Households that keep their good china and their everyday pans in the kitchen want one traditional piece for both. They need a kitchen dresser: a lower cabinet with cutlery drawers and closed cupboards, and an upper cabinet where china shows behind glass. The body is to be matt white, and the top between the two cabinets is to look like natural wood.

Small children live in many of these homes. At least half of the cupboard space, above and below, must lock, and nobody may reach it through an unlocked cupboard. The unlocked doors open without a key and are to look plain, with no handle or other fitting on the face. Broken glass must not leave sharp shards.

The dresser stands in a recess, against a wall with a skirting board up to 25 mm thick, and must be securable to that wall. The room is dry in winter and damp when people cook, yet doors and drawers must work all year.

The maker is a small furniture works. Its router takes pieces up to 1.2 m long, and it cannot run its own mouldings.

| Target or limit | Value |
|---|---|
| Yearly volume | 200 |
| Recess | 2100 mm between side walls, ceiling at 2300 mm |
| Depth over all fittings | 550 mm at most |
| Doorway on delivery | 750 mm wide, 1950 mm high |
| Door opening, in the recess, neighbours shut | 100° or more |
| Largest dish in the upper cabinet, door shut | 350 mm across |
| Load on each shelf | 20 kg, spread; long-term sag 2 mm at most |
| Cutlery | 250 mm long |
| Drawer with 5 kg | opens 250 mm or more, pull 30 N at most |
| Empty mass | 130 kg at most |
| Stability, shelves empty | stands unaided with all doors and loaded drawers open |

The designer's answer:

**Width, and the number of bays**

The recess would take almost 2100 mm, but the outer doors need room to swing. A dresser that left 10 mm at each side would stop its right-hand doors at about 96°, when a key in the door meets the wall. I make it 1840 mm wide over the cornice and the top's edge. The right-hand doors then reach about 110°.

Two bays in that width would give shelves spanning about 830 mm. Under 20 kg an 18 mm shelf of poplar plywood would sag 1.7 mm at first and about twice that after years, which is over the limit. Four bays would leave door openings of 377 mm, tight for a 350 mm dish. Three bays give openings of 518 mm and a span of about 542 mm. The sag is 5 × 196 N × 542³ / (384 × 4500 MPa × 191,000 mm⁴) = 0.47 mm, or about 0.9 mm with creep. Each of the four pins carries about 5.5 kg and is rated for 15.

**Depth for dishes or for a worktop**

A shallow upper cabinet would leave a serving surface in front. But a 350 mm dish, the frame, the back and the door need about 390 mm, so only 160 mm would remain at the depth limit. I give the room to the dishes. The upper case is 425 mm deep, its shelves 394 mm, and the top reaches only 55 mm in front of it.

**Two cases and a loose top**

In one piece the dresser would pass the doorway only on its side, with 110 mm to spare, and at its full weight. So it travels as two cases, both under 490 mm deep. The upper one drops onto two dowels in the top. Four 4 × 60 screws go down from inside through its floor and a 20 mm batten, and bite 22 mm into the top. The ceiling leaves 250 mm for this lift.

The top is varnished and the case lacquered, so they are finished apart. The top's beech nosing hangs 13 mm below its underside and has a rebate behind it. That leaves 1 mm a side before the coats, and a 2 mm lead-in guides the top over the case.

**Where the weight goes**

Shelves load the sides and two partitions in each case. At the front, the partitions are dowelled to posts that stand on the bottom rail, and a centre foot holds up the middle of that rail. At the rear there is no foot between the sides. There the 4 mm backs work as deep webs, so they are glued to partitions, floors and cross members as well as stapled.

A solid pine side 420 mm wide would move about 4 mm over the year (420 mm × 0.25% for each 1% of moisture × 4). All wide boards but the door panels are therefore poplar plywood, 18 mm for the sides, partitions, floors, roof and shelves. Frames are 22 mm pine, where the movement across a narrow member is small.

**Doors that lap their openings**

Inset doors would show every change in their gaps. These lap the frame by 8 mm, and their inner part has 2 mm of play in the opening. The barrel hinge stands in front of the frame beside the door's edge, so the door swings clear and lifts off. Its threaded shanks align the door by whole turns.

The lower doors hold raised MDF panels in grooves. The upper doors have 4 mm toughened panes with 2 mm of room at each edge, bedded in silicone and held by pinned beads.

**Locked bays and plain doors**

The middle and right doors lock, above and below: four bays of six. In the upper case the partitions close each bay off from the next. In the lower case they end below the drawers, and a 4 mm plywood panel lies on them, under the bearers and across all three bays. It is glued to bearers and partitions and let into the sides. Its only openings are eight 14 mm holes, through which a driver reaches the screws of the top. The bolt moves 9 mm, crosses the 2 mm play and enters the post by 7 mm. The key is also the pull, because its bit lies behind the lock's plate. A separate knob would add a fitting to each of these doors.

The left doors must look plain, so each has a magnetic push latch inside. Its lip stands 2.5 mm off the post, and a press of 1.9 mm at the edge releases the latch. The plunger then sets the lip about 17 mm off the post, enough for a finger.

**Drawers without metal slides**

Metal slides would need some 12 mm at each side of the box. Waxed pine sides on waxed beech runners need 1 mm. Kickers above stop the open drawer from tipping.

The drawer opens 280 mm. A turn-button inside its back then meets the top rail, and turned flat it lets the drawer out. This fixes the back's position, and the space behind it is lost. The sides run on 102 mm past the back, so 152 mm stays guided. With 7 kg in all, centred about 123 mm in front of the case, the pull is 0.15 × 69 N × (1 + 2 × 123/152) = 27 N. Sides that ended at the back would keep only 50 mm guided and need about 60 N.

**Making 200 a year**

Case sides, shelves, door members and drawer fronts go on the router, and their inside corners are rounded to suit the cutter. Longer boards and rails are sawn and bored in a jig, so they carry only plain edges and holes. The scalloped plinth is longer than the router takes. It is made in two halves with a slanting glued joint, backed by the centre foot and painted over.

A moulding mill runs five sections: cornice, frieze bead, foot moulding, top nosing and plinth cap. The works only mitres them. Knobs are turned from brass bar, and keyhole plates are laser-cut from brass sheet.

Hinges, locks, push latches, shelf supports, panes, glides, wall brackets, dowels and screws are bought.

**Order of assembly**

1. Screw runners to bearers and kickers to stretchers, and glue the panel under the bearers. Join these with the floor, partitions and sides.
2. Glue up the front frame, dowel it to the case, then fit plinth and back. Build the upper case in the same way and add its mouldings.
3. Glue up doors, drawers, shelves and top. Lacquer, varnish and wax.
4. Screw on the glides and the top, and slide in the drawers.
5. Set the upper case in place and screw it down. Fit brackets and latches.
6. Put the shelves in. They are wider than the openings, so they go in tilted by 27°.
7. Glaze the doors, fit their hardware and hang them.

**Check against the brief**

The model below still lacks the stouter hinges and the 15 mm boards. Both hold up its release.

- Volume: the only special tooling is boring jigs and the moulding mill's cutters; the rate is to be proved in the first batches.
- Recess and ceiling: met, 1840 mm wide and 2050 mm high.
- Depth: met, 486 mm from wall bracket to key, or 509 mm from the wall with a 25 mm skirting.
- Skirting: met; the brackets slide out 30 mm.
- Doorway: met by each case, carried lengthwise: under 490 mm deep for 750 mm, and at most 1180 mm high for 1950 mm.
- Door opening: met with the dresser centred in the recess, about 110° at the right-hand doors. Pushed against the right-hand wall, they would stop at about 96°, so the fitting instructions must call for centring. The middle doors reach 143°, where they meet the neighbour's key.
- Dish: met, with shelves 394 mm deep.
- Shelf load: met by calculation with the 18 mm poplar boards, about 0.9 mm with creep. In 15 mm poplar it would be about 1.6 mm, which is to be tested.
- Locked space: met, two thirds at each level. The partitions close off the upper bays, and below, the panel under the bearers closes the cupboards from above. Without it, a small hand could pass over each partition, through a slot 22 mm high and 331 mm long. A drawer taken right out would also open the cupboard under it. With two neighbouring drawers open, an arm could pass over the runners too, through a gap 80 mm high.
- Cutlery: met, 290 mm clear in front of the turn-button, and 281 mm between the screw heads.
- Drawer: travel met, 280 mm. The pull of 27 N is to be tested, and holds only while the running faces are kept waxed.
- Broken glass: met, the panes are toughened.
- Looks: the top is met, in beech veneer with a beech nosing, and so are the left doors, with no fitting on their faces. The body is white, but its lacquer must still be specified as matt.
- Dry and damp seasons: to be tested. A drawer side 98 mm high swells by about 1 mm, in 2 mm of room.
- Mass: missed, at an estimated 132 kg. In plywood of 680 kg/m³ it would be 171 kg; poplar, at 450 kg/m³, saves 39 kg on 0.169 m³. Shelves of 15 mm would save less than 3 kg more, which leaves no room for stouter hinges. All the 18 mm boards must become 15 mm thick, with joints, sag, screw hold and stability worked out again. In a 15 mm partition, for one, the 8 mm pins of two neighbouring shelves would meet. The thinner boards take off about 9 kg (0.021 m³ × 450 kg/m³) and leave about 123 kg before the new hinges, so it must be weighed. If that still ends above 130 kg, would the buyer accept it, carried as two cases?
- Stability: to be tested. I estimate that with plywood of 680 kg/m³ about 200 N·m would still hold the dresser upright. Poplar takes away some 95 N·m (39 kg × 9.81 m/s² × 0.25 m) and leaves about 105; boards of 15 mm would leave about 80. A climbing child could exceed that, so the wall brackets must be fitted. Screws hold less in poplar, so the brackets' hold in the roof is to be tested too.

The slim hinges are a choice of looks over strength. I estimate that their shanks begin to bend with about 11 kg hung on an open lower door. Small children may hang there, so all doors need stouter hinges, worked out and tested for a child's weight; they will show more. An unlocked door whose key has been taken out has nothing to pull. It is meant to be opened with the key put back, and the buyer has yet to say whether that will do.

design.py (build123d, millimetres) builds the pieces and their assembly, and ends with product, the parts list, where each made piece names the folder of its shop programs. Its other words: bodies: what moves as one, the first standing still; joins: how the copies of a body hold; joints: a tree, each at 0 in the pose drawn; stops: copies that meet at the end of a range; followers: pushed along until they touch; order: each copy with the way it comes from, and how far; show: about six seconds of the product at work; carries: the load of its use; yearly: how many are made in a year; spec: the ratings, loads, sizes and flows of such a product. Part 1 of 2:

FILE: design.py
"""Kitchen dresser: a base with three drawers and three panelled doors, under a hutch with three glazed doors."""
from collections import namedtuple
from math import asin, atan2, cos, degrees, hypot, radians, sin

from build123d import *


# Stock and joints
BOARD, FRAME_T = 18, 22  # plywood; solid frames
THIN, BACK_REBATE = 4, 12  # plywood for the backs, the drawer bottoms and the dust panel; rebate for the backs
HOUSING, FIT, CORNER = 8, 0.2, 6  # depth of housings, room for glue, radius of a stopped cut
DOWEL_D, DOWEL_L, DOWEL_HOLE, POST_DOWEL = 8, 30, 16, 12  # standard 8 x 30 dowels
FACE_HOLE = 12  # dowel holes in the face of a board
PILOT = {2.5: 1.8, 3: 2.1, 3.5: 2.5, 4: 2.8, 6: 4.2}  # drill for each wood thread

# The three bays; every front laps its opening
PITCH, DOOR_W, LAP, PLAY = 562, 534, 8, 2
OPEN_W = DOOR_W - 2 * LAP
POST_W, FRAME_SPAN = PITCH - OPEN_W, 2 * PITCH + OPEN_W
BAYS, POSTS = (-PITCH, 0, PITCH), (-PITCH / 2, PITCH / 2)

# The two cases; z is a case's level, and its other heights count from there
GLIDE_L, GLIDE_W, GLIDE_H, GLIDE_IN, GLIDE_SCREWS = 44, 16, 3, 44, 28
TOP_Z, TOP_T, NOSING_H, HEIGHT = 870, 25, 38, 2050
NOSING_PLAY, NOSING_LEAD = 1, 2  # a rebate and a lead-in behind the nosing let the varnished top drop over the lacquered case
NOSING_REBATE = NOSING_H - TOP_T + NOSING_PLAY  # it ends above the top's underside, so that only the top bears on the case
Case = namedtuple("Case", "name z w d foot head door_z door_h hinge_in key_z chamfer dowel_z")
BASE = Case("Base", 0, 1770, 445, GLIDE_H, TOP_Z - TOP_T, 118, 568, 110, 415, 3, (170, 480, 760))
HUTCH = Case("Hutch", TOP_Z, 1740, 425, 0, 1024, 30, 972, 133, 487, 2, (100, 600, 940))
CASES = HUTCH, BASE
DRAWER_Z, DRAWER_H, APRON_Z = 706, 100, 46  # drawer openings; lower edge of the base's frame
BOTTOM_RAIL = {BASE: (APRON_Z, BASE.door_z + LAP), HUTCH: (0, HUTCH.door_z + LAP)}
TOP_RAIL = {BASE: (DRAWER_Z + DRAWER_H, BASE.head), HUTCH: (HUTCH.door_z + HUTCH.door_h - LAP, HUTCH.head)}
DRAWER_RAIL = BASE.door_z + BASE.door_h - LAP, DRAWER_Z
FLOOR_Z = {case: BOTTOM_RAIL[case][1] - BOARD for case in CASES}
ROOF_Z, FRIEZE_DOWEL_Z = 1132, 1085
BATTEN_W, JOIN_X, LOCATE_X, LOCATE_D = 44, BAYS[::2], (-760, 760), 8.5  # the hutch drops onto two dowels and is screwed down from inside
JOIN_Y = FRAME_T - HUTCH.d + BATTEN_W / 2, -THIN - BATTEN_W / 2
ANCHOR_L, ANCHOR_W, ANCHOR_H, ANCHOR_T, ANCHOR_SCREW_Y = 90, 25, 30, 2, (-48, -28)  # anti-tip brackets on the roof; the buyer screws them to the wall
ANCHOR_SLOT, ANCHOR_REACH = 4, 30  # they slide out so far, to span a skirting board

# Two partitions wall off the bays of each case, and each bay has loose shelves
BAY_W = {case: (case.w - 4 * BOARD) / 3 for case in CASES}
PARTITIONS = {case: (-(BAY_W[case] + BOARD) / 2, (BAY_W[case] + BOARD) / 2) for case in CASES}
PARTITION_DOWEL_Y, PARTITION_DOWEL_Z = (-340, -60), {HUTCH: HUTCH.dowel_z, BASE: (190, 600)}
SHELF_Z, SHELF_LIP = {HUTCH: (322, 634), BASE: (376,)}, 10
PIN_Y, PIN_SINK, PIN_PITCH = (-360, -45), 3, 32  # standard 5 mm shelf supports, sunk into the shelves
PIN_LEVELS = {HUTCH: SHELF_Z[HUTCH], BASE: [SHELF_Z[BASE][0] + k * PIN_PITCH for k in range(-2, 4)]}  # the base's shelves can be moved
SHELF_GAP, SHELF_FRONT, SHELF_TILT = 1, 4, 27  # room at the sides and the back; room behind the frame; tilt that takes a shelf through the door's opening
SHELF_W, SHELF_Y = {case: BAY_W[case] - 2 * SHELF_GAP for case in CASES}, -THIN - SHELF_GAP
SHELF_D = {case: case.d - FRAME_T - SHELF_FRONT + SHELF_Y for case in CASES}

# Drawer guides
BEARER_W, STRETCHER_W, TOP_SCREW_X, TOP_SCREW_Y = 44, 80, (-720, -200, 200, 720), 62  # a driver reaches the top's screws past the bearers
LEDGE_W, GUIDE_W, GUIDE_H = 14, POST_W / 2, 10
STRETCHER_Z = BASE.head - FRAME_T
LEDGE_T = STRETCHER_Z - DRAWER_Z - DRAWER_H
BEARER_Z = DRAWER_Z - LEDGE_T - FRAME_T
DUST_Z, DRIVER_HOLE = BEARER_Z - THIN, 14  # panel that closes the cupboards under the drawers; its holes let a driver up to the top's screws
RUNNER_L = BASE.d - FRAME_T - THIN
RUNNER_X = [x + s * (OPEN_W + GUIDE_W) / 2 for x in BAYS for s in (-1, 1)]
TOP_SCREWS = [(x, y) for x in TOP_SCREW_X for y in (FRAME_T - BASE.d + TOP_SCREW_Y, -THIN - TOP_SCREW_Y)]

# Drawers
FRONT_LIP, FRONT_R, BORDER, BORDER_W, BORDER_DEEP = 12, 10, 25, 3, 2
BOX_W, BOX_H, BOX_L, BOX_T = OPEN_W - 2, DRAWER_H - 2, 432, 10  # the sides run on past the back, and guide the open drawer
TONGUE_IN, TONGUE_T, TONGUE_L, BOTTOM_Z, BOX_BACK_H, BOX_BACK_T = 7, 5, 4, 8, 84, 16
BOTTOM_SCREW_X, DRAWER_TRAVEL = (-120, 120), 280
STOP_L, STOP_W, STOP_T, STOP_Z = 60, 20, 12, 80  # turn-button inside the back
WAVE_D, WAVE_T = 9, 0.5  # DIN 137 M4 wave washer, pressed flat, whose friction keeps the button as it is set
FRONT_IN, BOX_INSIDE = TONGUE_IN + TONGUE_T, BOX_W / 2 - BOX_T
STOP_Y = FRAME_T + DRAWER_TRAVEL
BOX_BACK_Y = STOP_Y + STOP_T + BOX_BACK_T  # rear face of the back
BOX_SCREW_Y = BOX_BACK_Y - BOX_BACK_T / 2
KNOB_D, KNOB_L, KNOB_FOOT, KNOB_NECK, KNOB_FLARE, KNOB_DOME = 28, 26, 15, 9, 7, 22
KNOB_THREAD, KNOB_TAP = 4, 11  # thread for an ISO 7045 M4 screw

# Doors; y = 0 is the face of the case
DOOR_T, LIP, STILE_W, EDGE_R = 22, 15, 62, 3
DOOR_BACK, REBATE, SIGHT_W = DOOR_T - LIP, LAP + PLAY, DOOR_W - 2 * STILE_W
LIP_GAP = {"lock": 0, "hinge": 1, "catch": 2.5, "rail": 2.5}  # only a lock stile's lip bears on the frame; the left doors can be pressed in
GROOVE, GROOVE_DEEP, MORTISE_DEEP, PANEL_ROOM = 7, 20, 24, 1
GLASS_T, GLASS_REBATE, GLASS_EDGE, GLASS_BED = 4, 10, 2, 1  # room at each edge, as an EN 12150 pane may be 2 over size; its bed of silicone
BEAD_T = DOOR_BACK + GROOVE - GLASS_BED - GLASS_T
BEAD_PINS = {"long": range(-380, 381, 190), "short": range(-160, 161, 160)}
FIELD_IN, FIELD_STEP, FIELD_LAND = 30, 2, 3
ARCH_PROUD, ARCH_LAP, ARCH_Z, ARCH_W, ARCH_END, ARCH_DROP = 4, 5, 856, 44, 48, {"inner": 42, "outer": 88}
HINGE_D, HINGE_L, FINIAL, HINGE_OUT, HINGE_Y = 10, 80, 11, 6.5, 9.5
HINGE_PIN, HINGE_PIN_L, SHANK_D, SHANK_IN, SHANK_L, SHANK_Z, SHANK_SLANT = 5.5, 16, 6, 18, 35, 8, 10  # screw-in hinges with 6 mm shanks
KEY_X, KEY_D, KEY_OUT, KEY_BOW, KEYHOLE_D, KEY_BIT = 30, 5, 18, 12, 7, 8
PLATE_W, PLATE_H, PLATE_T, PLATE_NAIL_Z = 26, 85, 1.2, 31
LOCK_T, LOCK_EAR, BOLT_Z, BOLT_W, BOLT_T, BOLT_ROOM, THROW = 9, 2, 10, 12, 4, 1.25, 9  # rim lock with a backset of 20
LOCK_SCREWS = [(x, z) for x in (-11, 3) for z in (-18, 26)]
KEY_TURN, KEY_RANGE = 180, (-90, 270)  # the half turn that throws the bolt; the whole turn, from bit down to bit down

# Screw-on magnetic push latch 54 x 34 of the left doors; a packing brings its strike onto the full thickness of the stile
LATCH_L = 54  # holder length
LATCH_W = 34  # flange width
LATCH_H = 13  # height above the packing
LATCH_T = 2.5  # flange thickness
LATCH_ROD = 6.5  # plunger diameter
LATCH_AXIS = 6.5  # plunger's axis above the packing
LATCH_HOLES = 24  # screw holes apart, across
LATCH_HX = 18  # screw holes behind the holder's front
LATCH_SLOT = 7  # length of the screw slots, for setting
LATCH_SCREW = 4  # screw slot's width
LATCH_OUT = 2.5  # plunger's tip from the holder's front, door shut
LATCH_PRESS = 1.8  # how far the door is pressed to release it
LATCH_TRAVEL = 14  # how far the plunger pushes the door
LATCH_STRIKE = 15  # strike plate diameter
LATCH_STRIKE_H = 1  # strike plate thickness
LATCH_Z, LATCH_Y, STRIKE_SCREW_SUNK, PACKING_W = {HUTCH: HUTCH.key_z, BASE: 560}, DOOR_BACK + LATCH_STRIKE_H + LATCH_OUT, 0.2, 50
LATCH_X = {case: PARTITIONS[case][0] - BOARD / 2 - BOARD for case in CASES}  # the packing's face
STRIKE_X = {case: BAYS[0] + DOOR_W / 2 - LATCH_X[case] + LATCH_AXIS for case in CASES}  # from the door's free edge

# Shelf support with a plate and a 5 mm pin
PIN_D = 5  # pin diameter, and the hole's
PIN_IN = 8  # length of the pin in the hole
PIN_W = 10  # width of ledge and plate
PIN_OUT = 12  # how far the ledge stands out from the cabinet side
PIN_H = 12  # height of the plate
PIN_T = 2  # thickness of ledge and plate
PIN_UP = 4.5  # from the hole's axis up to the top of the ledge

# Large washer ISO 7093 M4 and lock washer DIN 127 B M4 of the knobs
WASHER_HOLE = 4.3  # hole
WASHER_D = 12  # outer diameter
WASHER_T = 1  # thickness
SPRING_OD = 7.6  # outer diameter, greatest
SPRING_S = 0.9  # thickness, pressed flat
SPRING_B = 1.5  # width of the section

# Plinth
PLINTH_T, PLINTH_H, FOOT_X, FOOT_R, ARCH_TOP, WAVE_X, BELLY_Z = 20, 80, 728, 34, 41, (560, 60), 5
PLINTH_SCREW_X, PLINTH_SCREW_Z, RETURN_SCREW_Y = (-700, -120, 120, 700), 62, (-350, -80)
RETURN_SCREW_Z = (GLIDE_H + PLINTH_H) / 2
CENTRE_FOOT_L, FOOT_SCREW_X, FOOT_SCREW_Z = 120, 35, 25  # foot behind the plinth's belly

# Mouldings come in lengths from a moulding mill, run to these sections: the case, the height of the lower edge, and (out, up) corners; a pair of points is an arc
Moulding = namedtuple("Moulding", "case z section")
CORNICE = Moulding(HUTCH, HEIGHT - 60, [(5, 0), (5, 3), ((6.5, 6), (10, 7.5)), (12, 7.5), ((18.5, 10.5), (21, 17)), (21, 19.5), (23.5, 19.5),
                                        ((28.5, 34), (41, 41.5)), (41, 44), (42, 44), ((50, 52), (42, 60)), (0, 60), (0, 0)])
ASTRAGAL = Moulding(HUTCH, TOP_Z + HUTCH.head - 8, [(5, 0), ((12.5, 7.5), (5, 15)), (0, 15), (0, 0)])
SCOTIA = Moulding(HUTCH, TOP_Z, [(12, 0), (12, 5), ((6, 9.5), (3.5, 16.5)), (3.5, 19), (0, 19), (0, 0)])
NOSING = Moulding(BASE, TOP_Z - NOSING_H, [(22, 0), ((35, 13), (22, 26)), (17, 26), (17, 29), ((14.5, 35.5), (8, NOSING_H)), (0, NOSING_H),
                                           (0, NOSING_REBATE), (NOSING_PLAY, NOSING_REBATE), (NOSING_PLAY, NOSING_LEAD), (NOSING_PLAY + NOSING_LEAD, 0)])
CAP = Moulding(BASE, PLINTH_H, [(PLINTH_T, 0), (PLINTH_T, 2), ((13, 7), (9, 14)), (7, 14), ((5.5, 18.5), (1, 20)), (0, 20), (0, 0)])

LEFT, RIGHT, FRONT, REAR, DOWN, UP = (-1, 0, 0), (1, 0, 0), (0, -1, 0), (0, 1, 0), (0, 0, -1), (0, 0, 1)
FAR = 2500  # a cut that runs out of the piece
Cut = namedtuple("Cut", "name x y z r along", defaults=[(-FAR, FAR)] * 3 + [0, None])


def over(start):
    return start, FAR


def under(end):
    return -FAR, end


def about(middle, size):
    return middle - size / 2, middle + size / 2


def block(x, y, z, mode=Mode.ADD):
    with Locations((x[0], y[0], z[0])):
        return Box(x[1] - x[0], y[1] - y[0], z[1] - z[0], align=Align.MIN, mode=mode)


def rout(cuts):
    for cut in cuts:
        room = block(cut.x, cut.y, cut.z, Mode.PRIVATE).solid()
        add(room.fillet(cut.r, room.edges().filter_by(cut.along)) if cut.r else room, mode=Mode.SUBTRACT)


def facing(point, way):
    """A place whose -z points along way, as a drill or a screw goes in."""
    return Plane(point, z_dir=-Vector(way)).location


def bore(points, way, d=DOWEL_D, depth=DOWEL_HOLE):
    with Locations(*[facing(p, way) for p in points]):
        Cylinder(d / 2, depth, align=(Align.CENTER, Align.CENTER, Align.MAX), mode=Mode.SUBTRACT)


def countersink(points, way, screw, depth):
    with Locations(*[facing(p, way) for p in points]):
        CounterSinkHole(screw / 2 + 0.25, screw, depth, counter_sink_angle=90)


def trace(start, steps):
    for step in steps:
        start = (ThreePointArc(start, *step) if isinstance(step[0], tuple) else Line(start, step)) @ 1


def handed(part, hand):
    """Pieces are drawn for the left; hand -1 gives the right one."""
    return part if hand > 0 else part.mirror(Plane.YZ)


def housed(case):
    return about(0, case.w - 2 * (BOARD - HOUSING))


def inside(case):
    return FRAME_T - case.d, -THIN


def rail_dowels(low, high):
    return about((low + high) / 2, (high - low) / 2) if high - low > 4 * DOWEL_D else [(low + high) / 2]


def pin_holes(case, x):
    return [(x, y, z + PIN_SINK - PIN_UP) for y in PIN_Y for z in PIN_LEVELS[case]]


def hinges(case):
    return case.hinge_in, case.door_h - case.hinge_in


def swing(beside, behind, radius=0):
    """How far a door opens until its face meets an edge or a ball that lies so far from its hinge."""
    return int(10 * (180 + degrees(atan2(behind, beside) - asin((LIP - HINGE_Y + radius) / hypot(beside, behind))))) / 10


def shank_way(hand):
    """The shank of a door's hinge half slants from the lip into the full thickness of the stile."""
    return Vector(hand, 0, 0).rotate(Axis.Z, hand * SHANK_SLANT)


# ---- Cases

def side_cuts(case):
    deep, (front, back) = over(BOARD - HOUSING), inside(case)
    cuts = [Cut("back rebate", over(BOARD - BACK_REBATE), over(back)), Cut("floor housing", deep, z=(FLOOR_Z[case], FLOOR_Z[case] + BOARD + FIT))]
    if case is HUTCH:
        return cuts + [Cut("roof rebate", deep, z=over(ROOF_Z))]
    return cuts + [Cut("dust panel housing", deep, z=(DUST_Z, BEARER_Z + FIT))] + [
        Cut(f"{name} housing", deep, y, z, CORNER, Axis.X)
        for name, width, z in (("bearer", BEARER_W, (BEARER_Z, BEARER_Z + FRAME_T + FIT)), ("stretcher", STRETCHER_W, over(STRETCHER_Z)))
        for y in (under(front + width + CORNER), over(back - width - CORNER))]


def make_base_side(hand):
    with BuildPart() as side:
        block((0, BOARD), (FRAME_T - BASE.d, 0), (BASE.foot, BASE.head))
        rout(side_cuts(BASE))
        bore([(BOARD / 2, FRAME_T - BASE.d, z) for z in BASE.dowel_z], REAR)
        bore([(BOARD / 2, y, BASE.foot) for y in about(-GLIDE_IN, GLIDE_SCREWS)], UP, PILOT[3], 15)
        bore(pin_holes(BASE, BOARD), LEFT, PIN_D, PIN_IN + 2)
        countersink([(BOARD, y, RETURN_SCREW_Z) for y in RETURN_SCREW_Y], LEFT, 3.5, BOARD)
    return handed(side.part, hand)


def make_hutch_side(hand):
    with BuildPart() as side:
        block((0, BOARD), (FRAME_T - HUTCH.d, 0), (0, ROOF_Z + BOARD))
        rout(side_cuts(HUTCH))
        bore([(BOARD / 2, FRAME_T - HUTCH.d, z) for z in (*HUTCH.dowel_z, FRIEZE_DOWEL_Z)], REAR)
        bore(pin_holes(HUTCH, BOARD), LEFT, PIN_D, PIN_IN + 2)
    return handed(side.part, hand)


def make_partition(case):
    """From the floor up to the hutch's roof, or to the dust panel under the drawers."""
    foot, edge_hole = FLOOR_Z[case] + BOARD, 2 * DOWEL_HOLE - FACE_HOLE
    with BuildPart() as partition:
        block(about(0, BOARD), inside(case), (foot, ROOF_Z if case is HUTCH else DUST_Z))
        bore([(0, FRAME_T - case.d, z) for z in PARTITION_DOWEL_Z[case]], REAR)
        bore([(0, y, foot) for y in PARTITION_DOWEL_Y], UP, depth=edge_hole)
        bore(pin_holes(case, BOARD / 2), LEFT, PIN_D, BOARD)
        if case is HUTCH:
            bore([(0, FRAME_T - case.d, FRIEZE_DOWEL_Z)], REAR)
            bore([(0, y, ROOF_Z) for y in PARTITION_DOWEL_Y], DOWN, depth=edge_hole)
    return partition.part


def make_floor(case):
    with BuildPart() as floor:
        block(housed(case), inside(case), (0, BOARD))
        bore([(x, FRAME_T - case.d, BOARD / 2) for x in POSTS], REAR)
        bore([(x, y, BOARD) for x in PARTITIONS[case] for y in PARTITION_DOWEL_Y], DOWN, depth=FACE_HOLE)
        if case is HUTCH:
            countersink([(x, y, BOARD) for x in JOIN_X for y in JOIN_Y], DOWN, 4, BOARD)
    return floor.part


def make_roof():
    with BuildPart() as roof:
        block(housed(HUTCH), inside(HUTCH), (0, BOARD))
        bore([(x, y, 0) for x in PARTITIONS[HUTCH] for y in PARTITION_DOWEL_Y], UP, depth=FACE_HOLE)
        bore([(x, y, BOARD) for x in BAYS[::2] for y in ANCHOR_SCREW_Y], DOWN, PILOT[3.5], 15)
    return roof.part


def make_batten(front):
    """Fills the room between the hutch's floor and the top, where the two are screwed together."""
    with BuildPart() as batten:
        block(about(0, HUTCH.w - 2 * BOARD), about(0, BATTEN_W), (0, FLOOR_Z[HUTCH]))
        bore([(x, 0, 0) for x in JOIN_X], UP, 4.5, FLOOR_Z[HUTCH])
        if front:
            bore([(x, 0, 0) for x in LOCATE_X], UP, LOCATE_D, FLOOR_Z[HUTCH])
    return batten.part


def make_back(case):
    with BuildPart() as back:
        block(about(0, case.w - 2 * (BOARD - BACK_REBATE) - 1), (-THIN, 0), (case.foot, BASE.head if case is BASE else ROOF_Z + BOARD))
    return back.part


def make_top():
    with BuildPart() as top:
        block(about(0, BASE.w), (-BASE.d, 0), (0, TOP_T))
        bore([(x, y, 0) for x, y in TOP_SCREWS], UP, PILOT[4], 20)
        bore([(x, y, TOP_T) for x in JOIN_X for y in JOIN_Y], DOWN, PILOT[4], TOP_T)
        bore([(x, JOIN_Y[0], TOP_T) for x in LOCATE_X], DOWN)
    return top.part


def shelf_recesses(case):
    return [Cut("recess for a support", x, about(y - SHELF_Y, PIN_W + 2), under(PIN_SINK), 3, Axis.Z)
            for x in (under(PIN_OUT - SHELF_W[case] / 2), over(SHELF_W[case] / 2 - PIN_OUT)) for y in PIN_Y]


def make_shelf(case):
    """Its recesses keep the supports in their holes, and the shelf in its place."""
    with BuildPart() as shelf:
        block(about(0, SHELF_W[case]), (SHELF_LIP - SHELF_D[case], 0), (0, BOARD))
        rout(shelf_recesses(case))
    return shelf.part


def make_shelf_lipping(case):
    with BuildPart() as lipping:
        block(about(0, SHELF_W[case]), (0, SHELF_LIP), (0, BOARD))
    return lipping.part


# ---- Front frames

def make_stile(case, hand):
    width = (case.w - FRAME_SPAN) / 2
    rails = [BOTTOM_RAIL[case], TOP_RAIL[case]] + [DRAWER_RAIL] * (case is BASE)
    with BuildPart() as stile:
        block((0, width), (0, FRAME_T), (case.foot, case.head))
        bore([(BOARD / 2, FRAME_T, z) for z in case.dowel_z], FRONT)
        bore([(width, FRAME_T / 2, z) for rail in rails for z in rail_dowels(*rail)], LEFT)
        bore([(width - LAP - HINGE_OUT, 0, case.door_z + z - SHANK_Z) for z in hinges(case)], REAR, PILOT[SHANK_D], SHANK_IN + 1)
    return handed(stile.part, hand)


def bolt_mortise(case):
    return Cut("bolt mortise", over(POST_W / 2 - THROW), about(DOOR_BACK + LOCK_T / 2, BOLT_T + 2 * BOLT_ROOM), about(case.key_z + BOLT_Z, BOLT_W + 8), 2.9, Axis.X)

def make_post(case, side):
    """side -1: the left post; +1: the right one, which carries the middle door."""
    low, high = BOTTOM_RAIL[case][1], TOP_RAIL[case][0]
    with BuildPart() as post:
        block(about(0, POST_W), (0, FRAME_T), (low, high))
        rout([bolt_mortise(case)])
        for z, way in (low, UP), (high, DOWN):
            bore([(x, FRAME_T / 2, z) for x in (-POST_DOWEL, POST_DOWEL)], way)
        bore([(side * (PARTITIONS[case][1] - POSTS[1]), FRAME_T, z) for z in PARTITION_DOWEL_Z[case]], FRONT)
        if case is BASE:
            for x, way in (-POST_W / 2, RIGHT), (POST_W / 2, LEFT):
                bore([(x, FRAME_T / 2, z) for z in rail_dowels(*DRAWER_RAIL)], way)
        if side > 0:
            bore([(LAP + HINGE_OUT - POST_W / 2, 0, case.door_z + z - SHANK_Z) for z in hinges(case)], REAR, PILOT[SHANK_D], SHANK_IN + 1)
    return post.part


def make_catch_packing():
    """Glued into the corner of post and partition; drawn round the latch's origin."""
    with BuildPart() as packing:
        block((-LATCH_L, LATCH_Y - FRAME_T), about(0, PACKING_W), (-BOARD, 0))
        bore([(-LATCH_HX, y, 0) for y in about(0, LATCH_HOLES)], DOWN, PILOT[3.5], 15)
    return packing.part


def rail_blank(length, low, high):
    block(about(0, length), (0, FRAME_T), (0, high - low))
    for x, way in (-length / 2, RIGHT), (length / 2, LEFT):
        bore([(x, FRAME_T / 2, z - low) for z in rail_dowels(low, high)], way)

def make_bottom_rail(case):
    low, high = BOTTOM_RAIL[case]
    with BuildPart() as rail:
        rail_blank(FRAME_SPAN, low, high)
        bore([(x + s * POST_DOWEL, FRAME_T / 2, high - low) for x in POSTS for s in (-1, 1)], DOWN)
        bore([(x, FRAME_T, high - low - BOARD / 2) for x in POSTS], FRONT)
        if case is BASE:
            countersink([(x, FRAME_T, PLINTH_SCREW_Z - low) for x in PLINTH_SCREW_X], FRONT, 3.5, FRAME_T)
    return rail.part


def make_top_rail(case):
    with BuildPart() as rail:
        rail_blank(FRAME_SPAN, *TOP_RAIL[case])
        bore([(x + s * POST_DOWEL, FRAME_T / 2, 0) for x in POSTS for s in (-1, 1)], UP)
    return rail.part


def make_drawer_rail():
    with BuildPart() as rail:
        rail_blank(OPEN_W, *DRAWER_RAIL)
    return rail.part


def make_frieze():
    with BuildPart() as frieze:
        block(about(0, HUTCH.w), (0, FRAME_T), (0, ROOF_Z + BOARD - HUTCH.head))
        bore([(x, FRAME_T, FRIEZE_DOWEL_Z - HUTCH.head) for x in (*about(0, HUTCH.w - BOARD), *PARTITIONS[HUTCH])], FRONT)
    return frieze.part


# ---- Mouldings and plinth

def mitred(section, start, end):
    """A length of moulding along x; an end at x = 0 is square, the others are mitred."""
    with BuildPart() as length:
        with BuildSketch(Plane(origin=(start - 100, 0, 0), x_dir=FRONT, z_dir=LEFT)):
            with BuildLine():
                trace(section[-1], section)
            make_face()
        extrude(amount=end - start + 200, dir=RIGHT)
        split(bisect_by=Plane((start, 0, 0), z_dir=(1, -bool(start), 0)))
        split(bisect_by=Plane((end, 0, 0), z_dir=(-1, -bool(end), 0)))
    return length.part


def make_front_moulding(moulding):
    return mitred(moulding.section, *about(0, moulding.case.w))


def make_return_moulding(moulding, hand=1):
    return handed(mitred(moulding.section, 0, moulding.case.d), hand)


def make_plinth_return():
    half = (PLINTH_H - GLIDE_H) / 2
    with BuildPart() as plinth:
        add(mitred([(PLINTH_T, 0), (PLINTH_T, 2 * half), (0, 2 * half), (0, 0)], 0, BASE.d).moved(Pos(0, 0, -half)))
        bore([(-y, 0, 0) for y in RETURN_SCREW_Y], FRONT, PILOT[3.5], 13)
    return plinth.part


def scallop():
    """The lower edge of the plinth's left half, in x and z, from the foot to past the middle."""
    with BuildLine() as edge:
        Line((-FOOT_X, 0), (-FOOT_X, ARCH_TOP - FOOT_R))
        JernArc((-FOOT_X, ARCH_TOP - FOOT_R), (0, 1), FOOT_R, -90)
        Line((FOOT_R - FOOT_X, ARCH_TOP), (-WAVE_X[0], ARCH_TOP))
        crest = TangentArc((-WAVE_X[0], ARCH_TOP), (-sum(WAVE_X) / 2, (ARCH_TOP + BELLY_Z) / 2), tangent=(1, 0))
        TangentArc(crest @ 1, (-WAVE_X[1], BELLY_Z), tangent=crest % 1)
        Line((-WAVE_X[1], BELLY_Z), (PLINTH_T, BELLY_Z))
    return edge.line


def make_plinth_front(hand):
    # Longer than the router's table in one piece: two halves, whose joint is glued, backed, sanded flush and painted over
    with BuildPart() as plinth:
        with BuildSketch(Plane.XY.offset(GLIDE_H)):
            Polygon((-BASE.w / 2, 0), (-BASE.w / 2 - PLINTH_T, -PLINTH_T), (-hand * PLINTH_T / 2, -PLINTH_T), (hand * PLINTH_T / 2, 0), align=None)
        extrude(amount=PLINTH_H - GLIDE_H)
        with BuildSketch(Plane.XZ):
            with BuildLine():
                add(scallop())
                Polyline((PLINTH_T, BELLY_Z), (PLINTH_T, 0), (-FOOT_X, 0))
            make_face()
        extrude(amount=PLINTH_T, both=True, mode=Mode.SUBTRACT)
        bore([(x, -PLINTH_T / 2, GLIDE_H) for x in about(GLIDE_IN - BASE.w / 2, GLIDE_SCREWS)], UP, PILOT[3], 15)
        bore([(x, 0, PLINTH_SCREW_Z) for x in PLINTH_SCREW_X[:2]] + [(-FOOT_SCREW_X, 0, FOOT_SCREW_Z)], FRONT, PILOT[3.5], 15)
    return handed(plinth.part, hand)


def make_centre_foot():
    """Carries the middle of the bottom rail, so that the door openings stay square, and backs the plinth's scarf."""
    with BuildPart() as foot:
        block(about(0, CENTRE_FOOT_L), (0, FRAME_T), (GLIDE_H, APRON_Z))
        countersink([(x, FRAME_T, FOOT_SCREW_Z) for x in (-FOOT_SCREW_X, FOOT_SCREW_X)], FRONT, 3.5, FRAME_T)
        bore([(x, FRAME_T / 2, GLIDE_H) for x in about(0, GLIDE_SCREWS)], UP, PILOT[3], 15)
    return foot.part


# ---- Drawer guides

RUNNER_REBATE = Cut("running rebate", over(0), z=over(0))


def make_runner():
    """Runner and side guide in one; upside down it is the kicker."""
    with BuildPart() as runner:
        block((-GUIDE_W, LEDGE_W), about(0, RUNNER_L), (-LEDGE_T, GUIDE_H))
        rout([RUNNER_REBATE])
        countersink([(-GUIDE_W / 2, y, GUIDE_H) for y in about(0, RUNNER_L - BEARER_W)], DOWN, 3.5, LEDGE_T + GUIDE_H)
    return runner.part


def make_bearer():
    with BuildPart() as bearer:
        block(housed(BASE), (0, BEARER_W), (0, FRAME_T))
        bore([(x, BEARER_W / 2, FRAME_T) for x in RUNNER_X], DOWN, PILOT[3.5], 19)
    return bearer.part


def make_dust_panel():
    """Lies on the partitions, under the bearers, so that no cupboard can be reached from another or from a drawer's opening."""
    with BuildPart() as panel:
        block(housed(BASE), inside(BASE), (0, THIN))
        bore([(x, y, 0) for x, y in TOP_SCREWS], UP, DRIVER_HOLE, THIN)
    return panel.part


def make_stretcher():
    """y = 0 is the edge against the frame or the back."""
    with BuildPart() as stretcher:
        block(housed(BASE), (0, STRETCHER_W), (0, FRAME_T))
        bore([(x, BEARER_W / 2, 0) for x in RUNNER_X], UP, PILOT[3.5], 19)
        countersink([(x, TOP_SCREW_Y, 0) for x in TOP_SCREW_X], UP, 4, FRAME_T)
    return stretcher.part


# ---- Drawers; the origin is the middle of the opening's front lower edge

BOTTOM_GROOVE = BOTTOM_Z, BOTTOM_Z + THIN + FIT
TONGUE_TIP = BOX_INSIDE + TONGUE_L - FIT
FRONT_CUTS = [Cut("top rebate", y=over(0), z=over(BOX_H)), Cut("bottom rebate", y=over(0), z=under(0.5)),
              Cut("end rebate", under(-TONGUE_TIP), over(0)), Cut("end rebate", over(TONGUE_TIP), over(0)),
              Cut("bottom groove", y=over(TONGUE_IN), z=BOTTOM_GROOVE)]
FRONT_SLOTS = [Cut("slot behind the tongue", x, (0, TONGUE_IN + FIT)) for x in (under(-BOX_INSIDE), over(BOX_INSIDE))]
BOX_SIDE_CUTS = [Cut("tongue groove", over(BOX_T - TONGUE_L), (y - TONGUE_T, y)) for y in (FRONT_IN, BOX_BACK_Y + FIT)]
BOX_SIDE_CUTS += [Cut("bottom groove", over(BOX_T - TONGUE_L), z=BOTTOM_GROOVE)]
BOX_BACK_CUTS = [Cut("tongue", x, under(FIT - TONGUE_T)) for x in (under(-BOX_INSIDE), over(BOX_INSIDE))]


def make_drawer_front():
    height = DRAWER_H + 2 * LAP
    with BuildPart() as front:
        block(about(0, DOOR_W), (-FRONT_LIP, FRONT_IN), about(DRAWER_H / 2, height))
        fillet(front.edges().group_by(Axis.Y)[0], FRONT_R)
        with BuildSketch(Plane.XZ.offset(FRONT_LIP)):
            with Locations((0, DRAWER_H / 2)):
                RectangleRounded(DOOR_W - 2 * BORDER + BORDER_W, height - 2 * BORDER + BORDER_W, BORDER_W / 2)
                Rectangle(DOOR_W - 2 * BORDER - BORDER_W, height - 2 * BORDER - BORDER_W, mode=Mode.SUBTRACT)
        extrude(amount=-BORDER_DEEP, mode=Mode.SUBTRACT)
        rout(FRONT_CUTS + FRONT_SLOTS)
        bore([(0, FRONT_IN, DRAWER_H / 2)], FRONT, KNOB_THREAD + 0.5, FRONT_IN + FRONT_LIP)
    return front.part


def make_drawer_side(hand):
    with BuildPart() as side:
        block((0, BOX_T), (0, BOX_L), (0, BOX_H))
        rout(BOX_SIDE_CUTS)
    return handed(side.part, hand)


def make_drawer_back():
    low = BOTTOM_Z + THIN
    with BuildPart() as back:
        block(about(0, 2 * TONGUE_TIP), (-BOX_BACK_T, 0), (low, low + BOX_BACK_H))
        rout(BOX_BACK_CUTS)
        bore([(x, -BOX_BACK_T / 2, low) for x in BOTTOM_SCREW_X], UP, PILOT[3], 14)
        bore([(0, -BOX_BACK_T, STOP_Z)], REAR, PILOT[4], BOX_BACK_T)
    return back.part


def make_drawer_bottom():
    with BuildPart() as bottom:
        block(about(0, 2 * TONGUE_TIP), (TONGUE_IN + FIT, BOX_BACK_Y), (0, THIN))
        countersink([(x, BOX_SCREW_Y, 0) for x in BOTTOM_SCREW_X], UP, 3, THIN)
    return bottom.part


def make_drawer_stop():
    """Upright, it meets the top rail and bears on the drawer's back; turned flat, it lets the drawer out."""
    with BuildPart() as stop:
        block(about(0, STOP_W), (0, STOP_T), about(0, STOP_L))
        bore([(0, 0, 0)], REAR, 4.5, STOP_T)
    return stop.part


def knob_outline():
    """Radius and height: foot, cove, flare, rim, ring and dome."""
    with BuildLine() as outline:
        neck = KNOB_NECK / 2, 7.5
        TangentArc(neck, (KNOB_FOOT / 2, 3), tangent=(0, -1))
        flare = JernArc(neck, (0, 1), KNOB_FLARE, -80)
        rim = JernArc(flare @ 1, flare % 1, (KNOB_D - KNOB_NECK) / 2 / (1 - (flare % 1).Y) - KNOB_FLARE, 80)
        edge = JernArc(Line(rim @ 1, (KNOB_D / 2, 21)) @ 1, (0, 1), 2, 90)
        TangentArc((0, KNOB_L), Line(edge @ 1, (KNOB_DOME / 2, 23)) @ 1, tangent=(1, 0))
    return outline.line


def make_knob():
    with BuildPart() as knob:
        with BuildSketch(Plane.XZ):
            with BuildLine():
                add(knob_outline())
                Polyline((0, KNOB_L), (0, 0), (KNOB_FOOT / 2, 0), (KNOB_FOOT / 2, 3))
            make_face()
        revolve(axis=Axis.Z)
        bore([(0, 0, 0)], UP, KNOB_THREAD, KNOB_TAP)
        bore([(0, 0, 0)], UP, 3.3, KNOB_TAP + 3)
    return knob.part


# ---- Doors; a stile's origin is the foot of its outer edge

def door_stile_cuts(case, kind):
    """What is cut from the back, and what is cut from the inner edge."""
    key_z = case.key_z - case.door_z
    back = [Cut("lip rebate", under(REBATE), over(-LIP_GAP[kind]))]
    back += [Cut("end rebate", y=over(-LIP_GAP["rail"]), z=z) for z in (under(REBATE), over(case.door_h - REBATE))]
    if kind == "lock":
        back += [Cut("keyhole", about(KEY_X, KEYHOLE_D), z=(key_z - KEY_BIT - 2, key_z + KEYHOLE_D / 2), r=KEYHOLE_D / 2 - 0.1, along=Axis.Y)]
    if case is BASE:
        return back, [Cut("panel groove", over(STILE_W - GROOVE_DEEP), (-GROOVE, 0))]
    reach = STILE_W - GLASS_REBATE + GROOVE / 2
    return (back + [Cut("glass rebate", over(STILE_W - GLASS_REBATE), over(-GROOVE))],
            [Cut("mortise", over(STILE_W - MORTISE_DEEP), (-GROOVE, 0), z, GROOVE / 2 - 0.1, Axis.X) for z in (under(reach), over(case.door_h - reach))])


def make_door_stile(case, kind, hand):
    key_z = case.key_z - case.door_z
    with BuildPart() as stile:
        block((0, STILE_W), (-LIP, DOOR_BACK), (0, case.door_h))
        fillet(stile.edges().group_by(Axis.Y)[0].sort_by(Axis.X)[:3], EDGE_R)
        with BuildSketch(Plane.XZ.offset(LIP)):  # chamfer on the inner edge, stopped at the rails
            with Locations((STILE_W + 1, case.door_h / 2)):
                SlotCenterToCenter(case.door_h - 2 * STILE_W - 2, 2 * case.chamfer + 2, rotation=90)
        extrude(amount=-case.chamfer, taper=45, mode=Mode.SUBTRACT)
        for cuts in door_stile_cuts(case, kind):
            rout(cuts)
        if kind == "hinge":
            bore([(-HINGE_OUT, -HINGE_Y, z + SHANK_Z) for z in hinges(case)], shank_way(1), PILOT[SHANK_D], SHANK_L + 2)
        elif kind == "lock":
            bore([(KEY_X + x, DOOR_BACK, key_z + z) for x, z in LOCK_SCREWS], FRONT, PILOT[3], 15)
        else:
            with Locations(facing((STRIKE_X[case], DOOR_BACK, LATCH_Z[case] - case.door_z), FRONT)):
                CounterSinkHole(PILOT[2.5] / 2, 2, 13, counter_sink_angle=90)
    return handed(stile.part, hand)


def door_rail_cuts(case):
    """What is cut from the face, from the back, and from the inner edge."""
    shoulder = SIGHT_W / 2 + (GLASS_REBATE if case is HUTCH else 0)
    face = [Cut("front cheek", x, under(-GROOVE)) for x in (under(-SIGHT_W / 2), over(SIGHT_W / 2))]
    back = [Cut("back cheek", x, over(-FIT)) for x in (under(-shoulder), over(shoulder))] + [Cut("lip rebate", y=over(-LIP_GAP["rail"]), z=under(REBATE))]
    if case is BASE:
        return face, back, [Cut("panel groove", y=(-GROOVE, 0), z=over(STILE_W - GROOVE_DEEP))]
    return face, back + [Cut("glass rebate", y=over(-GROOVE), z=over(STILE_W - GLASS_REBATE))], []


def make_door_rail(case):
    tenon = (MORTISE_DEEP if case is HUTCH else GROOVE_DEEP) - FIT
    with BuildPart() as rail:
        block(about(0, SIGHT_W + 2 * tenon), (-LIP, DOOR_BACK), (0, STILE_W))
        fillet(rail.edges().group_by(Axis.Y)[0].sort_by(Axis.Z)[0], EDGE_R)
        chamfer(rail.edges().group_by(Axis.Y)[0].sort_by(Axis.Z)[-1], case.chamfer)
        for cuts in door_rail_cuts(case):
            rout(cuts)
    return rail.part


PANEL_SIGHT = Vector(SIGHT_W, BASE.door_h - 2 * STILE_W)
PANEL_TONGUE = GROOVE - FIT


def make_raised_panel():
    """Lies face up; its tongue floats in the grooves of the frame."""
    def rectangle(inset):
        return PANEL_SIGHT.X - 2 * inset, PANEL_SIGHT.Y - 2 * inset

    with BuildPart() as panel:
        with BuildSketch():
            Rectangle(*rectangle(PANEL_ROOM - GROOVE_DEEP))
        extrude(amount=PANEL_TONGUE)
        for z, inset in (PANEL_TONGUE, 0), (LIP - FIELD_STEP, FIELD_IN - FIELD_LAND):
            with BuildSketch(Plane.XY.offset(z)):
                Rectangle(*rectangle(inset))
        loft(ruled=True)
        with BuildSketch():
            Rectangle(*rectangle(FIELD_IN))
        extrude(amount=LIP)
    return panel.part


ARCH_REBATES = [Cut("end lap", x, over(0)) for x in (under(-SIGHT_W / 2), over(SIGHT_W / 2))]


def arch_outline(left, right):
    """In x and z from the crown; the bars of the outer doors sweep lower at their outer ends."""
    x, left, right = SIGHT_W / 2 + ARCH_LAP, -ARCH_DROP[left], -ARCH_DROP[right]
    with BuildLine() as outline:
        trace((-x, left), [((0, 0), (x, right)), (x, right - ARCH_END), ((0, -ARCH_W), (-x, left - ARCH_END)), (-x, left)])
    return outline.line


def make_arch(left, right):
    with BuildPart() as arch:
        with BuildSketch(Plane.XZ.offset(ARCH_PROUD)):
            make_face(arch_outline(left, right).edges())
        extrude(amount=ARCH_PROUD + LIP - GROOVE, dir=REAR)
        rout(ARCH_REBATES)
    return arch.part


GLASS_ROOM = Vector(SIGHT_W + 2 * GLASS_REBATE, HUTCH.door_h - 2 * (STILE_W - GLASS_REBATE))
PANE_W, PANE_H = GLASS_ROOM.X - 2 * GLASS_EDGE, GLASS_ROOM.Y - 2 * GLASS_EDGE


def make_bead(kind):
    """The short beads run through, so that the upper one stands on the long ones."""
    with BuildPart() as bead:
        Box(GLASS_ROOM.Y - 2 * GLASS_REBATE if kind == "long" else GLASS_ROOM.X, BEAD_T, GLASS_REBATE)
    return bead.part


def make_keyhole_plate():
    with BuildPart() as plate:
        with BuildSketch():
            with BuildLine():
                trace((PLATE_W / 2, 0), [((12.4, 11), (10.5, 21)), ((8.5, 24.5), (5.5, 26.5)), ((8, 31), (6.5, 36)), ((3.6, 39.6), (0, PLATE_H / 2))])
                mirror(about=Plane.YZ)
                mirror(about=Plane.XZ)
            make_face()
            Circle(KEYHOLE_D / 2, mode=Mode.SUBTRACT)
            with Locations((0, -KEY_BIT / 2)):
                SlotCenterToCenter(KEY_BIT, 3.5, rotation=90, mode=Mode.SUBTRACT)
            with Locations((0, -PLATE_NAIL_Z), (0, PLATE_NAIL_Z)):
                Circle(0.7, mode=Mode.SUBTRACT)
        extrude(amount=PLATE_T)
    return plate.part


# ---- Bought parts

def turned(steps, start=(0, 0)):
    with BuildPart() as part:
        with BuildSketch(Plane.XZ):
            with BuildLine():
                trace(start, steps + [start])
            make_face()
        revolve(axis=Axis.Z)
    return part.part


def make_pane():
    with BuildPart() as pane:
        Box(PANE_W, GLASS_T, PANE_H)
    return pane.part


def make_glass_bed():
    """Silicone in the rebate, in front of the pane and round its edges."""
    with BuildPart() as bed:
        block(about(0, GLASS_ROOM.X), (-GLASS_T / 2 - GLASS_BED, GLASS_T / 2), about(0, GLASS_ROOM.Y))
        Box(PANE_W, GLASS_T, PANE_H, mode=Mode.SUBTRACT)
        Box(SIGHT_W, DOOR_T, HUTCH.door_h - 2 * STILE_W, mode=Mode.SUBTRACT)
    return bed.part


def make_hinge_half(door):
    """Barrel with a finial and a threaded shank; the frame's half has the pin, the door's half the socket."""
    r, end = HINGE_D / 2, HINGE_L / 2 - FINIAL
    with BuildPart() as half:
        add(turned([(r, 0), (r, end), (r - 1.2, end + 1), (r - 0.6, end + 2.5), ((r - 1.6, end + 7), (0.6, HINGE_L / 2)), (0, HINGE_L / 2)]))
        with Locations(facing((0, 0, SHANK_Z), LEFT)):
            Cylinder(SHANK_D / 2, SHANK_L if door else HINGE_Y + SHANK_IN, align=(Align.CENTER, Align.CENTER, Align.MIN))
        if door:
            bore([(0, 0, 0)], UP, HINGE_PIN + 0.1, HINGE_PIN_L + 1)
        else:
            Cylinder(HINGE_PIN / 2, HINGE_PIN_L, align=(Align.CENTER, Align.CENTER, Align.MAX))
    return half.part


BOLT_REACH, BOLT_TAIL = REBATE - KEY_X, 12

def make_lock_case():
    with BuildPart() as case:
        block((BOLT_REACH, 15), (0, LOCK_EAR), (-24, 32))
        block((BOLT_REACH, 15), (0, LOCK_T), (-12, 20))
        rout([Cut("bolt way", under(BOLT_TAIL), about(LOCK_T / 2, BOLT_T + FIT), about(BOLT_Z, BOLT_W + FIT)),
              Cut("slot for the bit", about(0, 3), under(LOCK_EAR), (-KEY_BIT - 0.5, 0))])
        bore([(0, 0, 0)], REAR, KEY_D + FIT, LOCK_T - 1)
        bore([(0, LOCK_EAR, 0)], REAR, 2 * KEY_BIT + 1, 4.2)
        countersink([(x, LOCK_EAR, z) for x, z in LOCK_SCREWS], FRONT, 3, LOCK_EAR)
    return case.part


def make_lock_bolt():
    with BuildPart() as bolt:
        block((BOLT_REACH, BOLT_TAIL), about(LOCK_T / 2, BOLT_T), about(BOLT_Z, BOLT_W))
        rout([Cut("notch for the bit", about(THROW / 2, 5.2), z=under(KEY_BIT + 0.5))])
    return bolt.part


def make_key():
    """Drawn unlocked; the bit lies behind the case's plate, so that the key pulls the door."""
    bow = -DOOR_T - KEY_OUT
    with BuildPart() as key:
        with Locations((0, bow, 0)):
            Sphere(KEY_BOW / 2)
            Box(KEY_BOW - 2, KEY_BOW, KEY_BOW, mode=Mode.INTERSECT)
        with Locations(facing((0, bow, 0), FRONT)):
            Cylinder(KEY_D / 2, LOCK_T - 1.1 - bow, align=(Align.CENTER, Align.CENTER, Align.MIN))
        with Locations(facing((0, bow + KEY_BOW / 2 + 2, 0), FRONT)):
            Torus(KEY_D / 2, 1.2)
        block((0, KEY_BIT), (LOCK_EAR + 0.1, LOCK_EAR + 4.1), about(0, 2.5))
    return key.part

def make_latch_holder():
    with BuildPart() as holder:
        with BuildSketch(Plane.YZ):  # round housing with a flat foot
            with Locations((0, LATCH_AXIS)):
                Circle(LATCH_H / 2)
            with Locations((0, LATCH_AXIS / 2)):
                Rectangle(LATCH_H, LATCH_AXIS)
        extrude(amount=-LATCH_L)
        with BuildSketch():
            with Locations((-LATCH_HX, 0)):
                RectangleRounded(24, LATCH_W, 4)
        extrude(amount=LATCH_T)
        with BuildSketch():
            with Locations((-LATCH_HX, LATCH_HOLES / 2), (-LATCH_HX, -LATCH_HOLES / 2)):
                SlotOverall(LATCH_SLOT, LATCH_SCREW)
        extrude(amount=LATCH_T, mode=Mode.SUBTRACT)
        bore([(0, 0, LATCH_AXIS)], LEFT, LATCH_ROD + 0.2, LATCH_L - 2)  # for plunger and spring
    return holder.part


def make_latch_plunger():
    with BuildPart() as plunger:
        with Locations(facing((LATCH_OUT, 0, LATCH_AXIS), LEFT)):
            Cylinder(LATCH_ROD / 2, LATCH_TRAVEL + 14, align=(Align.CENTER, Align.CENTER, Align.MAX))
        chamfer(plunger.edges().sort_by(Axis.X)[-1], 0.4)
    return plunger.part


def make_latch_strike():
    with BuildPart() as strike:
        with Locations(facing((LATCH_OUT, 0, LATCH_AXIS), RIGHT)):
            Cylinder(LATCH_STRIKE / 2, LATCH_STRIKE_H, align=(Align.CENTER, Align.CENTER, Align.MAX))
            CounterSinkHole(1.6, 2.7, counter_sink_angle=90)
    return strike.part


def make_anchor():
    """Drawn pushed right in, for a wall without a skirting board."""
    with BuildPart() as bracket:
        block(about(0, ANCHOR_W), (ANCHOR_T - ANCHOR_L, ANCHOR_T), (0, ANCHOR_T))
        block(about(0, ANCHOR_W), (0, ANCHOR_T), (0, ANCHOR_H))
        with BuildSketch():
            SlotCenterPoint((0, (sum(ANCHOR_SCREW_Y) - ANCHOR_REACH) / 2), (0, ANCHOR_SCREW_Y[1]), ANCHOR_SLOT)
        extrude(amount=ANCHOR_T, mode=Mode.SUBTRACT)
        bore([(0, 0, ANCHOR_H - 10)], REAR, 5.5, ANCHOR_T)
    return bracket.part


def make_wood_screw(d, length):
    return turned([(d, 0), (d / 2, -d / 2), (d / 2, 1.2 * d - length), (0.1, -length), (0, -length)])


def make_pan_screw(d, length, head_d, head_h):
    return turned([(0.3 * head_d, head_h), (head_d / 2, head_h / 2), (head_d / 2, 0), (d / 2, 0), (d / 2, -length), (0, -length)], (0, head_h))


def make_dowel():
    # Drawn plain, without its glue flutes
    r, half = DOWEL_D / 2 - 0.03, DOWEL_L / 2
    return turned([(r - 1, half), (r, half - 1), (r, 1 - half), (r - 1, -half), (0, -half)], (0, half))


def make_pin_support():
    with BuildPart() as support:
        with BuildSketch(Plane.YZ):  # the plate against the side and the ledge under the shelf
            Polygon((PIN_UP, 0), (PIN_UP, PIN_OUT), (PIN_UP - PIN_T, PIN_OUT), (PIN_UP - PIN_T, PIN_T), (PIN_UP - PIN_H, PIN_T), (PIN_UP - PIN_H, 0), align=None)
        extrude(amount=PIN_W / 2, both=True)
        fillet(edges().filter_by(Axis.Y).group_by(Axis.Z)[-1], PIN_W / 4)
        fillet(edges().filter_by(Axis.Z).group_by(Axis.Y)[0], PIN_W / 4)
        with BuildSketch(Plane.YZ):  # the rib under the ledge
            Polygon((PIN_UP - PIN_T, PIN_T), (PIN_UP - PIN_T, 0.9 * PIN_OUT), (PIN_UP - 0.9 * PIN_H, PIN_T), align=None)
        extrude(amount=PIN_T / 2, both=True)
        with Locations((0, 0, -PIN_IN)):
            Cylinder(PIN_D / 2, PIN_IN + PIN_T / 2, align=(Align.CENTER, Align.CENTER, Align.MIN))
        chamfer(edges().filter_by(GeomType.CIRCLE).group_by(Axis.Z)[0], 0.1 * PIN_D)
    return support.part


def make_washer_washer():
    with BuildPart() as washer:
        Cylinder(WASHER_D / 2, WASHER_T, align=(Align.CENTER, Align.CENTER, Align.MIN))
        fillet(washer.edges().filter_by(GeomType.CIRCLE).sort_by(Axis.Z)[-1], 0.2 * WASHER_T)  # the punch rolls one edge over
        Hole(WASHER_HOLE / 2)
    return washer.part


def make_spring_washer():
    with BuildPart() as washer:
        Cylinder(SPRING_OD / 2, SPRING_S, align=(Align.CENTER, Align.CENTER, Align.MIN))
        Cylinder(SPRING_OD / 2 - SPRING_B, 3 * SPRING_S, mode=Mode.SUBTRACT)
        with Locations(Location((SPRING_OD / 2, 0, SPRING_S / 2), (30, 0, 0))):  # the slanting split
            Box(SPRING_OD / 2, 0.12 * SPRING_B + 0.1, 4 * SPRING_S, mode=Mode.SUBTRACT)
    return washer.part


def make_wave_washer():
    with BuildPart() as washer:
        Cylinder(WAVE_D / 2, WAVE_T, align=(Align.CENTER, Align.CENTER, Align.MIN))
        Hole(WASHER_HOLE / 2)
    return washer.part


def make_bead_pin():
    return turned([(1.05, 0), (1.05, -0.7), (0.7, -1.5), (0.7, -23), (0, -25)])


def make_brass_nail():
    return turned([((0.75, 0.65), (1.2, 0)), (0.6, 0), (0.6, -8), (0, -10)], (0, 0.9))


def make_glide():
    with BuildPart() as glide:
        with BuildSketch():
            RectangleRounded(GLIDE_L, GLIDE_W, 3)
        extrude(amount=GLIDE_H)
        with Locations(*[(x, 0, GLIDE_H) for x in about(0, GLIDE_SCREWS)]):
            CounterSinkHole(1.75, 3.5, counter_sink_angle=90)
    return glide.part


def make_staple():
    with BuildPart() as staple:
        block(about(0, 12.8), about(0, 0.95), (-13.35, 0.65))
        rout([Cut("between the legs", about(0, 11.5), z=under(0))])
    return staple.part


# ---- Places

SIDES = ("left", 1), ("right", -1)
PARTITION, SHELF = {HUTCH: "Partition", BASE: "Base partition"}, {HUTCH: "Shelf", BASE: "Base shelf"}
AT = {case: Pos(0, 0, case.z) for case in CASES}
FACE = {case: Pos(0, -case.d, case.z) for case in CASES}
Door = namedtuple("Door", "name case bay hand place")  # hand 1: hinged on the left
DOORS = [Door(f"{level} {name} door", case, bay, 1 if bay == 0 else -1, FACE[case] * Pos(BAYS[bay], 0, case.door_z))
         for level, case in zip(("upper", "lower"), CASES) for bay, name in enumerate(("left", "middle", "right"))]
GLAZED, PANELLED = DOORS[:3], DOORS[3:]
LOCKED, CAUGHT = [d for d in DOORS if d.bay], [d for d in DOORS if not d.bay]
HINGES = [(d, d.place * Pos(-d.hand * (DOOR_W / 2 + HINGE_OUT), -HINGE_Y, z)) for d in DOORS for z in hinges(d.case)]
LOCKS = [d.place * Pos(KEY_X - DOOR_W / 2, DOOR_BACK, d.case.key_z - d.case.door_z) for d in LOCKED]
LATCHES = [FACE[case] * Plane((LATCH_X[case], LATCH_Y, LATCH_Z[case]), x_dir=FRONT, z_dir=LEFT).location for case in CASES]
PANES = [d.place * Pos(0, GLASS_BED + GLASS_T / 2 - GROOVE, HUTCH.door_h / 2) for d in GLAZED]
BEADS = {kind: [p * Pos(0, (GLASS_T + BEAD_T) / 2, 0) * Rot(0, turn + a, 0) * Pos(0, 0, (GLASS_REBATE - room) / 2) for p in PANES for a in (0, 180)]
         for kind, turn, room in (("long", 90, GLASS_ROOM.X), ("short", 0, GLASS_ROOM.Y))}
DRAWERS = [FACE[BASE] * Pos(x, 0, DRAWER_Z) for x in BAYS]
STOPS = [p * Pos(0, STOP_Y, STOP_Z) for p in DRAWERS]
KNOB_SEATS = [p * facing((0, FRONT_IN, DRAWER_H / 2), FRONT) for p in DRAWERS]
RUNNERS = [Pos(x - hand * OPEN_W / 2, sum(inside(BASE)) / 2, z) * Rot(flip, 0, 90 - 90 * hand)
           for z, flip in ((DRAWER_Z, 0), (DRAWER_Z + DRAWER_H, 180)) for hand in (1, -1) for x in BAYS]
SHELVES = {case: [AT[case] * Pos(k * (BAY_W[case] + BOARD), SHELF_Y, z) for z in SHELF_Z[case] for k in (-1, 0, 1)] for case in CASES}
SHELF_PINS = [shelf * Pos(-hand * BAY_W[case] / 2, y - SHELF_Y, PIN_SINK - PIN_UP) * Rot(0, 0, 90 * hand) * Rot(90, 0, 0)
              for hand in (1, -1) for case in CASES for shelf in SHELVES[case] for y in PIN_Y]
ANCHORS = [AT[HUTCH] * Pos(x, 0, ROOF_Z + BOARD) for x in BAYS[::2]]
PLINTH_SCREWS = [FACE[BASE] * facing((x, FRAME_T, z), FRONT) for row, z in ((PLINTH_SCREW_X, PLINTH_SCREW_Z), ((-FOOT_SCREW_X, FOOT_SCREW_X), FOOT_SCREW_Z)) for x in row]
GLIDES = [facing((x, -GLIDE_IN, GLIDE_H), UP) * Rot(0, 0, 90) for x in about(0, BASE.w - BOARD)]
